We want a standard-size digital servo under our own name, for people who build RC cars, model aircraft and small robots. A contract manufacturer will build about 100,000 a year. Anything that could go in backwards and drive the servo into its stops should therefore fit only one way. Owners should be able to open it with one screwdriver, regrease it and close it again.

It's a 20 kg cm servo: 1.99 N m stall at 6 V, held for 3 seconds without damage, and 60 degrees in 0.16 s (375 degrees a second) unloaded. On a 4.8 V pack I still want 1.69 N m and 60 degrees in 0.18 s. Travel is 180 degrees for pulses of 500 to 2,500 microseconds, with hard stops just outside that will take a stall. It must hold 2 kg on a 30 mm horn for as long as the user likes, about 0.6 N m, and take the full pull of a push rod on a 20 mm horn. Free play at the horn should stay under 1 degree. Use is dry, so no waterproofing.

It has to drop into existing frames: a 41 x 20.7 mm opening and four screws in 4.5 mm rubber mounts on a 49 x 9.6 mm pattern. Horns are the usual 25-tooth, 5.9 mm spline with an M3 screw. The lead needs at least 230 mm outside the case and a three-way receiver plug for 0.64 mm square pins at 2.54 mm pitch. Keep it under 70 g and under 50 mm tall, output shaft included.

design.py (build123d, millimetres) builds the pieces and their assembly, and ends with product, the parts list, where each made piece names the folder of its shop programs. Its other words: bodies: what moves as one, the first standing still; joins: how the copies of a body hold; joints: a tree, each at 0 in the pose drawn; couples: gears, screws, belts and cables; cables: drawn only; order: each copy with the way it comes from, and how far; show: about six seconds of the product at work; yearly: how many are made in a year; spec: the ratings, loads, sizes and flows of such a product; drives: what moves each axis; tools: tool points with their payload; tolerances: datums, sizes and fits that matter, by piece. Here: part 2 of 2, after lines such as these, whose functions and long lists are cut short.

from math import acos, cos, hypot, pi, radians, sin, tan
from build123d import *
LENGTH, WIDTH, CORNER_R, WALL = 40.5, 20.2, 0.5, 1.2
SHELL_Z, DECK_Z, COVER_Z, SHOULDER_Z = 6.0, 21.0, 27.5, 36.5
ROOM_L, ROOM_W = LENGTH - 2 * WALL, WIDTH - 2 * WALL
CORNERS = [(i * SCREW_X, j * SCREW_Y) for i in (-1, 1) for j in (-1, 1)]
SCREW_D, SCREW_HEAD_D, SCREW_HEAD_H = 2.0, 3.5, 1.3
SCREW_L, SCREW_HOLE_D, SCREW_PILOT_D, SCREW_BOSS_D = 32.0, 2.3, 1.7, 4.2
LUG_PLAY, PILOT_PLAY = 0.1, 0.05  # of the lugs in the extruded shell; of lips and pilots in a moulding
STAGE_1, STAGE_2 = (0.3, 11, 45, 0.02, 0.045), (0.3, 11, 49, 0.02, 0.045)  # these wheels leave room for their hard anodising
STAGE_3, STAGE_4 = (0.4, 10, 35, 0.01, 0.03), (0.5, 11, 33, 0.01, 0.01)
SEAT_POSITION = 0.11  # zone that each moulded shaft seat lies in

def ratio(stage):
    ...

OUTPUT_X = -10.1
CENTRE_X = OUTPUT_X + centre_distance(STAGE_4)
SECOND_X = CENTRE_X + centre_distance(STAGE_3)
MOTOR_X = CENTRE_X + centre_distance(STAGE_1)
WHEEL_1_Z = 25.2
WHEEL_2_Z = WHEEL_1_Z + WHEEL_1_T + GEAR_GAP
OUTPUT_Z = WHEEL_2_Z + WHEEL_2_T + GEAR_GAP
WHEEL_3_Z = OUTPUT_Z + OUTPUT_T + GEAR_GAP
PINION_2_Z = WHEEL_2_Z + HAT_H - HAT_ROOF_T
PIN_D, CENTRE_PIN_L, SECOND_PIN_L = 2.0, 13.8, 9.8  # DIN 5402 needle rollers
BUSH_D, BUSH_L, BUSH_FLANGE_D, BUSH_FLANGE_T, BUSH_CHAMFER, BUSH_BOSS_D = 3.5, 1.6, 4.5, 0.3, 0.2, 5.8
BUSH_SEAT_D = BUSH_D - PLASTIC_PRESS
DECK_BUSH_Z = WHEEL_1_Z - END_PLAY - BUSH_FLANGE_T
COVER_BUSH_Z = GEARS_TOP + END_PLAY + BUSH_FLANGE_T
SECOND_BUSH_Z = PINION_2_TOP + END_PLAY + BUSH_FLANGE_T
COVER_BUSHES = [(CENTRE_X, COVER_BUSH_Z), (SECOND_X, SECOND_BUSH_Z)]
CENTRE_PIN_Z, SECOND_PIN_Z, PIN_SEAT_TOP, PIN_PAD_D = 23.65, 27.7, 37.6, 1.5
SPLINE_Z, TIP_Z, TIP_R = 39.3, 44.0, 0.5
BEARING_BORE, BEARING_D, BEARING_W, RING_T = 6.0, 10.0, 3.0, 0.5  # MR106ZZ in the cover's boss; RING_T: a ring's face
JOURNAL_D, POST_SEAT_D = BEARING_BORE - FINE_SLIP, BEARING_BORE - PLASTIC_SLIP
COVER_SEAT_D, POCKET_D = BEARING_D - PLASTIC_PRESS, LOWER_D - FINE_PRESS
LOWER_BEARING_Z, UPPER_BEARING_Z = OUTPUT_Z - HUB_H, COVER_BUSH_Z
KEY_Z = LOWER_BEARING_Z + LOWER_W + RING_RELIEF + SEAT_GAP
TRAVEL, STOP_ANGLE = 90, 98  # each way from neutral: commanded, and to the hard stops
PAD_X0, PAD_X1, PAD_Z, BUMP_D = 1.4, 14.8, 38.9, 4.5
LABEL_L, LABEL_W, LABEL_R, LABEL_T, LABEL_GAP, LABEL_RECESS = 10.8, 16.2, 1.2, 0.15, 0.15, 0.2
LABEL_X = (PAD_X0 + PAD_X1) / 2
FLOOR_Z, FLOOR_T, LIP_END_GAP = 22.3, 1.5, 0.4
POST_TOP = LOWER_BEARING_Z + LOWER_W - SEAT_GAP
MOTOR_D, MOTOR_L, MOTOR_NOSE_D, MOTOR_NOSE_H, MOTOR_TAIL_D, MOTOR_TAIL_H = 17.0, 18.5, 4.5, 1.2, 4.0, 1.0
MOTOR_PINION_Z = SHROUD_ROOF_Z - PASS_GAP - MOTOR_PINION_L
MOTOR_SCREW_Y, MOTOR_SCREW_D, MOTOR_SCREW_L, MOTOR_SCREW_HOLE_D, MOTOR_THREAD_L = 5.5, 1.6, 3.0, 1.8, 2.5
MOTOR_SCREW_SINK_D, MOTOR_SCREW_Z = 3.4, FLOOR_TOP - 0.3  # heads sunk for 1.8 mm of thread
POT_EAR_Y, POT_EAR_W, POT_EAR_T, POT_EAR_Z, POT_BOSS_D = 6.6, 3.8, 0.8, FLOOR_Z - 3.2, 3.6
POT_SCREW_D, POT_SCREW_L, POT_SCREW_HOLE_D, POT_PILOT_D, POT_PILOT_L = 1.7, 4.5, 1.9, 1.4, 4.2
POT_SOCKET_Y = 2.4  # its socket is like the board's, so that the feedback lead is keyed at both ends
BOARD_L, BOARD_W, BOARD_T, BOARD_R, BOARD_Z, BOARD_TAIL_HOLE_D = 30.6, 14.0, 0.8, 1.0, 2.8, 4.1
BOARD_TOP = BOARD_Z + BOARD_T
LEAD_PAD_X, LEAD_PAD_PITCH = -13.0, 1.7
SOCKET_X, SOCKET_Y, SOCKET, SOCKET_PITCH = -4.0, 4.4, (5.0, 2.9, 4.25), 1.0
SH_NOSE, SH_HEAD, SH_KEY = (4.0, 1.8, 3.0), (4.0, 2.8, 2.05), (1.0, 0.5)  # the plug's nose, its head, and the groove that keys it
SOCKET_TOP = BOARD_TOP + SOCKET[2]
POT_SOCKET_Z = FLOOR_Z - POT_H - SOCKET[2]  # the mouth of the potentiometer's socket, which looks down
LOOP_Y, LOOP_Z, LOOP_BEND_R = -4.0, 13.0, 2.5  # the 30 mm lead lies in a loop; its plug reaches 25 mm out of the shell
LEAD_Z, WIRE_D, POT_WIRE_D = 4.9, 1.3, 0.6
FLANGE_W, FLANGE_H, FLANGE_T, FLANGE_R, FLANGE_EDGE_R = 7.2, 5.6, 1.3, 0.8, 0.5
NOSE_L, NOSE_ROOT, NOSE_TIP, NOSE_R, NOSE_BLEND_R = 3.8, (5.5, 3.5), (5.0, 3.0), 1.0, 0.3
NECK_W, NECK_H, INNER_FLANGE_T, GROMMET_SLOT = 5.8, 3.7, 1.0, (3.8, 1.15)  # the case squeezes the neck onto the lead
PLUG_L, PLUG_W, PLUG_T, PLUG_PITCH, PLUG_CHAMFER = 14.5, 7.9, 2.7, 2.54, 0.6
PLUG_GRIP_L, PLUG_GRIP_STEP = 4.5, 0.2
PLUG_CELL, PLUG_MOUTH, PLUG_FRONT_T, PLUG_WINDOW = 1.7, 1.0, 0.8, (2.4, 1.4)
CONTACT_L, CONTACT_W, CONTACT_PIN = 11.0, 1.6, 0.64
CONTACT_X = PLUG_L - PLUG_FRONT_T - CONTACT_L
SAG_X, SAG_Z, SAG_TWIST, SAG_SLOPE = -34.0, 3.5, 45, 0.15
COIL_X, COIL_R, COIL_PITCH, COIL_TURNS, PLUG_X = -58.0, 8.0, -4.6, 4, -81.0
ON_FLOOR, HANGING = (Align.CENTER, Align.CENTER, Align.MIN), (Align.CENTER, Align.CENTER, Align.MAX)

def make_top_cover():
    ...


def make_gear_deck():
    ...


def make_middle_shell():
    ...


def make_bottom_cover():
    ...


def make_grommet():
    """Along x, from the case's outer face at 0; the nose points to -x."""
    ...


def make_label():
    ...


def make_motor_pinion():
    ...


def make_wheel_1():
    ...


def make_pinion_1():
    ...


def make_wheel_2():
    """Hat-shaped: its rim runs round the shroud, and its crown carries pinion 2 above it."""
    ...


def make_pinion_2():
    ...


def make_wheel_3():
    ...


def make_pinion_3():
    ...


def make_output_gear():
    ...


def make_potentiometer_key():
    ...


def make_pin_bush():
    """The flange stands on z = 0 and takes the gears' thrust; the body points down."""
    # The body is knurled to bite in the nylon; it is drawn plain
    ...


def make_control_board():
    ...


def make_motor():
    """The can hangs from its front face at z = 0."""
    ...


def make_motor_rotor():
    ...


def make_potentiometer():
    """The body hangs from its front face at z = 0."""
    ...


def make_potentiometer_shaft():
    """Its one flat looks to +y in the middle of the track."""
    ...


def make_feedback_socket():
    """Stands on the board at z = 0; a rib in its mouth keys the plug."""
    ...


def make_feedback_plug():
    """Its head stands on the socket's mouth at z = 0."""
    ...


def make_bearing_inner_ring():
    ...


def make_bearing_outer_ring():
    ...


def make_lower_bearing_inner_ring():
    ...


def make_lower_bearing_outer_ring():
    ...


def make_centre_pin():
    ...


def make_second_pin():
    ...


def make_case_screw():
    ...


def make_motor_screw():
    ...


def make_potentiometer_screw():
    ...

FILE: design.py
def make_plug_housing():
    """The lead enters the raised collar at x = 0, and the sockets open toward +x."""
    with BuildPart() as plug:
        Box(PLUG_L, PLUG_W, PLUG_T, align=(Align.MIN, Align.CENTER, Align.MIN))
        chamfer(plug.edges().filter_by(Axis.X).group_by(Axis.Z)[-1], PLUG_CHAMFER)
        Box(PLUG_GRIP_L, PLUG_W + 2 * PLUG_GRIP_STEP, PLUG_T + PLUG_GRIP_STEP, align=(Align.MIN, Align.CENTER, Align.MIN))
        with Locations((0, 0, PLUG_T / 2)), GridLocations(0, PLUG_PITCH, 1, 3):
            Box(PLUG_L - PLUG_FRONT_T, PLUG_CELL, PLUG_CELL, align=(Align.MIN, Align.CENTER, Align.CENTER), mode=Mode.SUBTRACT)
            Box(PLUG_L, PLUG_MOUTH, PLUG_MOUTH, align=(Align.MIN, Align.CENTER, Align.CENTER), mode=Mode.SUBTRACT)
        with Locations((PLUG_L / 2, 0, 0)), GridLocations(0, PLUG_PITCH, 1, 3):
            Box(*PLUG_WINDOW, PLUG_T / 2, align=ON_FLOOR, mode=Mode.SUBTRACT)
    return plug.part


def make_plug_contact():
    with BuildPart() as contact:
        with BuildSketch(Plane.YZ):
            Rectangle(CONTACT_W, CONTACT_W)
        extrude(amount=CONTACT_L)
        with BuildSketch(Plane.YZ.offset(CONTACT_L)):
            Rectangle(CONTACT_PIN, CONTACT_PIN)
        extrude(amount=-CONTACT_L / 2, mode=Mode.SUBTRACT)
    return contact.part


# ---- The teeth in mesh, from the output at neutral back to the motor
def meshed(wheel_angle, stage, toward):
    """How far a stage's pinion is turned, when it lies in the direction toward from its wheel."""
    return toward + 180 + (toward - wheel_angle) * ratio(stage) + 180 / stage[1]


GEAR_3_ANGLE = meshed(0, STAGE_4, 0)
GEAR_2_ANGLE = meshed(GEAR_3_ANGLE, STAGE_3, 0)
GEAR_1_ANGLE = meshed(GEAR_2_ANGLE, STAGE_2, 180)
ROTOR_ANGLE = meshed(GEAR_1_ANGLE, STAGE_1, 0)


def on_axis(x, z, angle=0.0):
    return Location((x, 0, z), (0, 0, angle))


def head_down(x, y, z):
    return Location((x, y, z), (180, 0, 0))


# ---- Wiring
PLUG_Y = COIL_TURNS * COIL_PITCH
PLUG_PLACE = Location((PLUG_X, PLUG_Y, 0), (0, 0, 180))


def lead_core(k):
    """The way of one core of the flat lead (k = -1, 0, 1), from its pad through the grommet to its contact."""
    y, out, twist = k * WIRE_D, [-1, 0, 0], radians(SAG_TWIST)
    way = [([LEAD_PAD_X, k * LEAD_PAD_PITCH, BOARD_TOP + WIRE_D / 2], out),
           ([-ROOM_L / 2 + INNER_FLANGE_T, y, LEAD_Z], out),
           ([-LENGTH / 2 - FLANGE_T - NOSE_L, y, LEAD_Z], out),
           ([SAG_X, y * cos(twist), SAG_Z + y * sin(twist)], [-1, 0, -SAG_SLOPE])]
    for quarter in range(4 * COIL_TURNS + 1):
        a = quarter * pi / 2
        drift = COIL_PITCH / (2 * pi * COIL_R) if 0 < quarter < 4 * COIL_TURNS else 0
        way.append(([COIL_X - COIL_R * sin(a), y + quarter * COIL_PITCH / 4, WIRE_D / 2 + COIL_R * (1 - cos(a))], [-cos(a), drift, sin(a)]))
    way += [([x, PLUG_Y + k * PLUG_PITCH, PLUG_T / 2], out) for x in (PLUG_X, PLUG_X - CONTACT_X)]
    return [["case", point, direction] for point, direction in way]


def pot_wire(k):
    """From the plug in the potentiometer, round a rising loop of slack and down into the plug on the board."""
    x0, x1, down = OUTPUT_X + k * SOCKET_PITCH, SOCKET_X - k * SOCKET_PITCH, [0, 0, -1]
    start_z = POT_SOCKET_Z - SH_HEAD[2]
    low_z = start_z - LOOP_BEND_R
    run, rise = x1 - x0, LOOP_Z - low_z
    slope = hypot(run, rise)
    way = [([x0, POT_SOCKET_Y, start_z], down),
           ([x0, POT_SOCKET_Y - LOOP_BEND_R, low_z], [0, -1, 0]),
           ([x0, LOOP_Y, low_z], [0, -1, 0]),
           ([(x0 + x1) / 2, LOOP_Y - run / 2, low_z + rise / 2], [run / slope, 0, rise / slope]),
           ([x1, LOOP_Y, LOOP_Z], [0, 1, 0]),
           ([x1, SOCKET_Y - LOOP_BEND_R, LOOP_Z], [0, 1, 0]),
           ([x1, SOCKET_Y, SOCKET_TOP + SH_HEAD[2]], down)]
    return [["case", point, direction] for point, direction in way]


if __name__ == "__main__":
    bush, case_screw, contact = make_pin_bush(), make_case_screw(), make_plug_contact()
    motor_screw, pot_screw, feedback_plug = make_motor_screw(), make_potentiometer_screw(), make_feedback_plug()
    assembly = Compound(children=[
        Location() * make_bottom_cover(),  # Bottom cover-1
        Location() * make_middle_shell(),  # Middle shell-1
        Location() * make_gear_deck(),  # Gear deck-1
        Location() * make_top_cover(),  # Top cover-1
        on_axis(LABEL_X, PAD_Z - LABEL_RECESS) * make_label(),  # Label-1
        *[head_down(x, y, SCREW_HEAD_H) * case_screw for x, y in CORNERS],  # Case screw
        on_axis(-LENGTH / 2, LEAD_Z) * make_grommet(),  # Grommet-1
        on_axis(0, BOARD_Z) * make_control_board(),  # Control board-1
        on_axis(MOTOR_X, FLOOR_Z) * make_motor(),  # Motor-1
        on_axis(MOTOR_X, FLOOR_Z, ROTOR_ANGLE) * make_motor_rotor(),  # Motor rotor-1
        *[Location((MOTOR_X, side * MOTOR_SCREW_Y, MOTOR_SCREW_Z)) * motor_screw for side in (-1, 1)],  # Motor screw
        on_axis(MOTOR_X, MOTOR_PINION_Z, ROTOR_ANGLE) * make_motor_pinion(),  # Motor pinion-1
        on_axis(CENTRE_X, WHEEL_1_Z, GEAR_1_ANGLE) * make_wheel_1(),  # Wheel 1-1
        on_axis(CENTRE_X, WHEEL_1_Z, GEAR_1_ANGLE) * make_pinion_1(),  # Pinion 1-1
        on_axis(SECOND_X, WHEEL_2_Z, GEAR_2_ANGLE) * make_wheel_2(),  # Wheel 2-1
        on_axis(SECOND_X, PINION_2_Z, GEAR_2_ANGLE) * make_pinion_2(),  # Pinion 2-1
        on_axis(CENTRE_X, WHEEL_3_Z, GEAR_3_ANGLE) * make_wheel_3(),  # Wheel 3-1
        on_axis(CENTRE_X, OUTPUT_Z, GEAR_3_ANGLE) * make_pinion_3(),  # Pinion 3-1
        on_axis(OUTPUT_X, OUTPUT_Z) * make_output_gear(),  # Output gear-1
        on_axis(OUTPUT_X, KEY_Z) * make_potentiometer_key(),  # Potentiometer key-1
        on_axis(CENTRE_X, CENTRE_PIN_Z) * make_centre_pin(),  # Centre pin-1
        on_axis(SECOND_X, SECOND_PIN_Z) * make_second_pin(),  # Second pin-1
        on_axis(CENTRE_X, DECK_BUSH_Z) * bush,  # Pin bush-1
        head_down(CENTRE_X, 0, COVER_BUSH_Z) * bush,  # Pin bush-2
        head_down(SECOND_X, 0, SECOND_BUSH_Z) * bush,  # Pin bush-3
        on_axis(OUTPUT_X, UPPER_BEARING_Z) * make_bearing_inner_ring(),  # Bearing inner ring-1
        on_axis(OUTPUT_X, UPPER_BEARING_Z) * make_bearing_outer_ring(),  # Bearing outer ring-1
        on_axis(OUTPUT_X, LOWER_BEARING_Z) * make_lower_bearing_inner_ring(),  # Lower bearing inner ring-1
        on_axis(OUTPUT_X, LOWER_BEARING_Z) * make_lower_bearing_outer_ring(),  # Lower bearing outer ring-1
        on_axis(OUTPUT_X, FLOOR_Z) * make_potentiometer(),  # Potentiometer-1
        on_axis(OUTPUT_X, FLOOR_Z) * make_potentiometer_shaft(),  # Potentiometer shaft-1
        *[head_down(OUTPUT_X, side * POT_EAR_Y, POT_EAR_Z - POT_EAR_T) * pot_screw for side in (-1, 1)],  # Potentiometer screw
        Location((SOCKET_X, SOCKET_Y, BOARD_TOP)) * make_feedback_socket(),  # Feedback socket-1
        Location((SOCKET_X, SOCKET_Y, SOCKET_TOP)) * feedback_plug,  # Feedback plug-1
        Location((OUTPUT_X, POT_SOCKET_Y, POT_SOCKET_Z), (0, 180, 0)) * feedback_plug,  # Feedback plug-2
        PLUG_PLACE * make_plug_housing(),  # Plug housing-1
        *[PLUG_PLACE * Location((CONTACT_X, k * PLUG_PITCH, PLUG_T / 2)) * contact for k in (-1, 0, 1)],  # Plug contact
    ])

UP, DOWN = [0, 0, 1], [0, 0, -1]
NYLON, GEAR_STEEL, BLACK = "PA6-GF30", "case-hardening steel 16MnCr5", "#232323 plastic"
MOTOR = "brushed iron-core DC motor 17 x 18.5 mm, 2 mm shaft with knurled end, 6 V 3.75 A stall, 13500 rpm, 15.5 mN m"
POT = "servo potentiometer 5 kOhm linear, 220 degrees, with flange, locating peg, D-shaft and keyed 3-way socket for JST SHR-03V-S"
BEARING, LOWER_BEARING = "ball bearing MR106ZZ 6 x 10 x 3", "ball bearing 618/6 C3 open 6 x 13 x 3.5"
PLUG = "servo lead 265 mm with JR plug, 3-pin power and signal connector at 2.54 mm, 6 V DC 3.5 A"


def hinge(name, x):
    return {"name": name, "type": "hinge", "on": "case", "moves": name, "at": [x, 0, OUTPUT_Z], "axis": UP}


def put(*copies, way=UP, travel=20):
    return {"put": list(copies), "from": way, "travel": travel}


def shank(d, pitch, length):
    return [{"male": True, "d": d, "pitch": pitch, "from": [0, 0, 0], "to": [0, 0, -length]}]


def seats(*points):
    """A moulding's shaft seats, each as [x, radius, z]; the datums are the joint of deck and cover, and the first two seats."""
    return {"datums": [[0, (WIDTH - WALL) / 2, COVER_Z], *points[:2]], "features": [{"at": point, "position": SEAT_POSITION} for point in points]}


product = {
    "name": "Standard-size digital servo, 20 kg cm",
    "yearly": 100000,
    "pieces": {
        "Top cover": {"folder": "top_cover", "material": NYLON, "finish": BLACK},
        "Gear deck": {"folder": "gear_deck", "material": NYLON, "finish": BLACK},
        "Middle shell": {"folder": "middle_shell", "material": "aluminium 6063-T6", "finish": "#e01b1b anodised aluminium"},
        "Bottom cover": {"folder": "bottom_cover", "material": NYLON, "finish": BLACK},
        "Label": {"folder": "label", "material": "PET", "finish": "#ee4a3c plastic"},
        "Grommet": {"folder": "grommet", "material": "rubber NBR", "finish": "black rubber"},
        "Motor pinion": {"folder": "motor_pinion", "material": "brass C360", "finish": "brass"},
        "Wheel 1": {"folder": "wheel_1", "material": "aluminium 7075-T6", "finish": "grey anodised aluminium"},
        "Wheel 2": {"folder": "wheel_2", "material": "aluminium 7075-T6", "finish": "grey anodised aluminium"},
        # Wheel 3 is steel, as aluminium teeth would bend at stall
        "Wheel 3": {"folder": "wheel_3", "material": GEAR_STEEL, "finish": "steel"},
        # The steel gears are case-hardened for 1900 MPa on the flanks at stall
        "Pinion 1": {"folder": "pinion_1", "material": GEAR_STEEL, "finish": "steel"},
        "Pinion 2": {"folder": "pinion_2", "material": GEAR_STEEL, "finish": "steel"},
        "Pinion 3": {"folder": "pinion_3", "material": GEAR_STEEL, "finish": "steel"},
        # The output gear is moulded in metal, as no hob can run out behind its spline
        "Output gear": {"folder": "output_gear", "material": GEAR_STEEL, "finish": "nickel"},
        "Potentiometer key": {"folder": "potentiometer_key", "material": "PA6", "finish": "white plastic"},
        "Pin bush": {"folder": "pin_bush", "material": "brass C360", "finish": "brass"},
        "Control board": {"folder": "control_board", "material": "FR4", "finish": "green plastic"},
        "Motor": {"bought": MOTOR, "material": "steel", "finish": "zinc steel", "grams": 15,
                  "threads": [{"male": False, "d": MOTOR_SCREW_D, "pitch": 0.35, "from": [0, y, 0], "to": [0, y, -MOTOR_THREAD_L]}
                              for y in (-MOTOR_SCREW_Y, MOTOR_SCREW_Y)]},
        "Motor rotor": {"bought": MOTOR, "material": "steel", "finish": "steel", "grams": 6},
        "Potentiometer": {"bought": POT, "material": "PBT-GF30", "finish": "black plastic", "grams": 1.1},
        "Potentiometer shaft": {"bought": POT, "material": "brass", "finish": "brass", "grams": 0.7},
        "Bearing inner ring": {"bought": BEARING, "material": "bearing steel 100Cr6", "finish": "steel", "grams": 0.25},
        "Bearing outer ring": {"bought": BEARING, "material": "bearing steel 100Cr6", "finish": "steel", "grams": 0.5},
        "Lower bearing inner ring": {"bought": LOWER_BEARING, "material": "bearing steel 100Cr6", "finish": "steel", "grams": 0.55},
        "Lower bearing outer ring": {"bought": LOWER_BEARING, "material": "bearing steel 100Cr6", "finish": "steel", "grams": 1.35},
        "Feedback socket": {"bought": "JST BM03B-SRSS-TB header, 3 ways at 1 mm, surface mount", "material": "PA6", "finish": "white plastic",
                            "grams": 0.08},
        "Feedback plug": {"bought": "feedback lead 30 mm, three cores 30 AWG, JST SHR-03V-S connector at each end, wired 1 to 1", "material": "PA6",
                          "finish": "white plastic", "grams": 0.1},
        "Centre pin": {"bought": "needle roller DIN 5402 2 x 13.8, hardened and ground", "material": "bearing steel 100Cr6", "finish": "steel"},
        "Second pin": {"bought": "needle roller DIN 5402 2 x 9.8, hardened and ground", "material": "bearing steel 100Cr6", "finish": "steel"},
        "Case screw": {"bought": "thread-forming screw for plastics 2 x 32, small pan head, cross recess", "material": "steel",
                       "finish": "blackened steel", "threads": shank(SCREW_D, -0.6, SCREW_L)},
        "Motor screw": {"bought": "ISO7045 M1.6x3"},
        "Potentiometer screw": {"bought": "thread-forming screw for plastics 1.7 x 4.5, pan head, cross recess", "material": "steel",
                                "finish": "zinc steel", "threads": shank(POT_SCREW_D, -0.5, POT_SCREW_L)},
        "Plug housing": {"bought": PLUG, "material": "PA6", "finish": "black plastic", "grams": 0.25},
        "Plug contact": {"bought": PLUG, "material": "phosphor bronze", "finish": "gold", "grams": 0.08},
    },
    "bodies": {
        "case": ["Bottom cover-1"],
        "output": ["Output gear-1", "Potentiometer key-1", "Potentiometer shaft-1",
                   "Bearing inner ring-1", "Lower bearing outer ring-1"],
        "gear 3": ["Wheel 3-1", "Pinion 3-1"],
        "gear 2": ["Wheel 2-1", "Pinion 2-1"],
        "gear 1": ["Wheel 1-1", "Pinion 1-1"],
        "rotor": ["Motor rotor-1", "Motor pinion-1"],
    },
    "joins": [
        ["Motor pinion-1", "Motor rotor-1", "press"],
        ["Pinion 1-1", "Wheel 1-1", "press"], ["Pinion 2-1", "Wheel 2-1", "press"], ["Pinion 3-1", "Wheel 3-1", "press"],
        ["Potentiometer key-1", "Output gear-1", "press"], ["Potentiometer key-1", "Potentiometer shaft-1", "press"],
        ["Bearing outer ring-1", "Top cover-1", "press"], ["Lower bearing outer ring-1", "Output gear-1", "press"],
        ["Pin bush-1", "Gear deck-1", "press"], ["Pin bush-2", "Top cover-1", "press"], ["Pin bush-3", "Top cover-1", "press"],
        ["Control board-1", "Motor-1", "solder"], ["Feedback socket-1", "Control board-1", "solder"],
        ["Feedback plug-1", "Feedback socket-1", "press"], ["Feedback plug-2", "Potentiometer-1", "press"],
        ["Label-1", "Top cover-1", "glue"],
    ],
    # The output's range is the commanded one; its lug meets the cover's posts at STOP_ANGLE. Teeth and pins run in grease.
    "joints": [{**hinge("output", OUTPUT_X), "range": [-TRAVEL, TRAVEL]},
               hinge("gear 3", CENTRE_X), hinge("gear 2", SECOND_X), hinge("gear 1", CENTRE_X), hinge("rotor", MOTOR_X)],
    "couples": [
        {"follows": "gear 3", "drive": "output", "ratio": -ratio(STAGE_4), "between": ["Pinion 3-1", "Output gear-1"]},
        {"follows": "gear 2", "drive": "gear 3", "ratio": -ratio(STAGE_3), "between": ["Pinion 2-1", "Wheel 3-1"]},
        {"follows": "gear 1", "drive": "gear 2", "ratio": -ratio(STAGE_2), "between": ["Pinion 1-1", "Wheel 2-1"]},
        {"follows": "rotor", "drive": "gear 1", "ratio": -ratio(STAGE_1), "between": ["Motor pinion-1", "Wheel 1-1"]},
    ],
    # 191:1 in all. The motor's winding is chosen for the ratings at 4.8 V (0.18 s for 60 degrees, 1.69 N m), and passes those at 6 V
    "drives": [{"joint": "output", "by": ["Motor-1", "Motor rotor-1"], "rated": 0.6, "peak": 1.99, "speed": 375, "brake": False}],
    # 20 kg cm is the stall rating, for 3 s. The payload is carried for good on a horn of up to 30 mm (0.6 N m, 1 A).
    # The user fits the horn, so the load stands on the spline
    "tools": [{"on": "Output gear-1", "at": [OUTPUT_X, 0, TIP_Z], "payload_kg": 2}],
    # Supply rail: 4.8 to 6 V (7.2 V from a charged pack), 3.5 A peak, from the receiver through the plug and the red (plus) and
    # brown (ground) cores, 22 AWG, to J1; D1 clamps it at about 10 V.
    # Logic rail: 3.3 V, 10 mA, from the 16 V regulator U2, for controller U1 and the potentiometer.
    # Command: 500 to 2500 us pulses on the orange core, through J1 and R5 to U1.
    # Motor: 3.5 A at stall through the lead and the H-bridge Q1 to Q4, which drives, brakes or coasts; its tags are soldered in at M1.
    # Overload: U1 reads the motor's current at the shunt R6, and cuts it back to 1 A after the heat of 3 s at stall.
    # Potentiometer: three wires (ground, wiper to U1's converter, 3.3 V) with a keyed plug at each end, in its own socket and in J2.
    # U1's control program is loaded at the board's five test pads; it is no part of this design
    # There is no brake, fan or stop button: cutting the supply stops the drive.
    "cables": [*[{"d": WIRE_D, "finish": colour, "through": lead_core(k)}
                 for k, colour in ((-1, "#6b3326 plastic"), (0, "#e8261c plastic"), (1, "#ff8a14 plastic"))],
               *[{"d": POT_WIRE_D, "finish": colour, "through": pot_wire(k)}
                 for k, colour in ((-1, "black plastic"), (0, "white plastic"), (1, "red plastic"))]],
    "order": [
        {"group": "motor", "steps": [{"put": ["Motor-1", "Motor rotor-1"]}, put("Motor pinion-1")]},
        {"group": "gear 1", "steps": [{"put": ["Wheel 1-1"]}, put("Pinion 1-1")]},
        {"group": "gear 2", "steps": [{"put": ["Wheel 2-1"]}, put("Pinion 2-1")]},
        {"group": "gear 3", "steps": [{"put": ["Pinion 3-1"]}, put("Wheel 3-1")]},
        {"group": "output", "steps": [{"put": ["Output gear-1"]}, put("Potentiometer key-1", way=DOWN),
                                      put("Lower bearing inner ring-1", "Lower bearing outer ring-1", way=DOWN)]},
        {"group": "cover", "steps": [{"put": ["Top cover-1"]}, put("Pin bush-2", "Pin bush-3", way=DOWN),
                                     put("Bearing inner ring-1", "Bearing outer ring-1", way=DOWN)]},
        # The feedback lead is in the potentiometer before the shell goes on, and is plugged in here while the board is held under the shell
        {"group": "board", "steps": [{"put": ["Control board-1"]}, put("Feedback socket-1"), put("Feedback plug-1")]},
        {"put": ["Gear deck-1"]},
        put("Pin bush-1", "Second pin-1"),
        put("Potentiometer-1", "Potentiometer shaft-1", way=DOWN),
        put("Potentiometer screw-1", "Potentiometer screw-2", way=DOWN),
        put("@motor", way=DOWN),
        put("Motor screw-1", "Motor screw-2"),
        put("Feedback plug-2", way=DOWN),
        put("Middle shell-1", way=DOWN, travel=25),
        # The lead is threaded through the grommet and soldered to the board first, and they go in as one with the plug
        put("@board", way=DOWN),
        put("Grommet-1", way=DOWN),
        put("Plug housing-1", "Plug contact-1", "Plug contact-2", "Plug contact-3"),
        put("Centre pin-1"),
        put("@gear 1"), put("@gear 2"), put("@output"), put("@gear 3"), put("@cover"),
        put("Bottom cover-1", way=DOWN),
        put("Case screw-1", "Case screw-2", "Case screw-3", "Case screw-4", way=DOWN, travel=40),
        put("Label-1"),
    ],
    "show": [{"move": {"output": TRAVEL}, "seconds": 1.2}, {"move": {"output": -TRAVEL}, "seconds": 2},
             {"move": {"output": TRAVEL / 2}, "seconds": 1.2}, {"move": {"output": -TRAVEL / 2}, "seconds": 0.8},
             {"move": {"output": 0}, "seconds": 0.8}],
    "tolerances": {
        "Gear deck": seats([OUTPUT_X, POST_SEAT_D / 2, POST_TOP - WALL], [CENTRE_X, BUSH_SEAT_D / 2, DECK_BUSH_Z - BUSH_L / 2],
                           [SECOND_X, PIN_D / 2, SECOND_PIN_Z + WALL], [MOTOR_X, (MOTOR_NOSE_D + PILOT_PLAY) / 2, FLOOR_Z + FLOOR_T / 2]),
        "Top cover": seats([OUTPUT_X, COVER_SEAT_D / 2, UPPER_BEARING_Z + BEARING_W / 2],
                           *[[x, BUSH_SEAT_D / 2, z + BUSH_L / 2] for x, z in COVER_BUSHES]),
    },
    "spec": {"grams": 62, "volts": 6, "size": [None, None, TIP_Z], "mates": [["Output gear-1", "M3"]],
             "loads": [{"joint": "output", "newton_metres": 1.99}]},
}
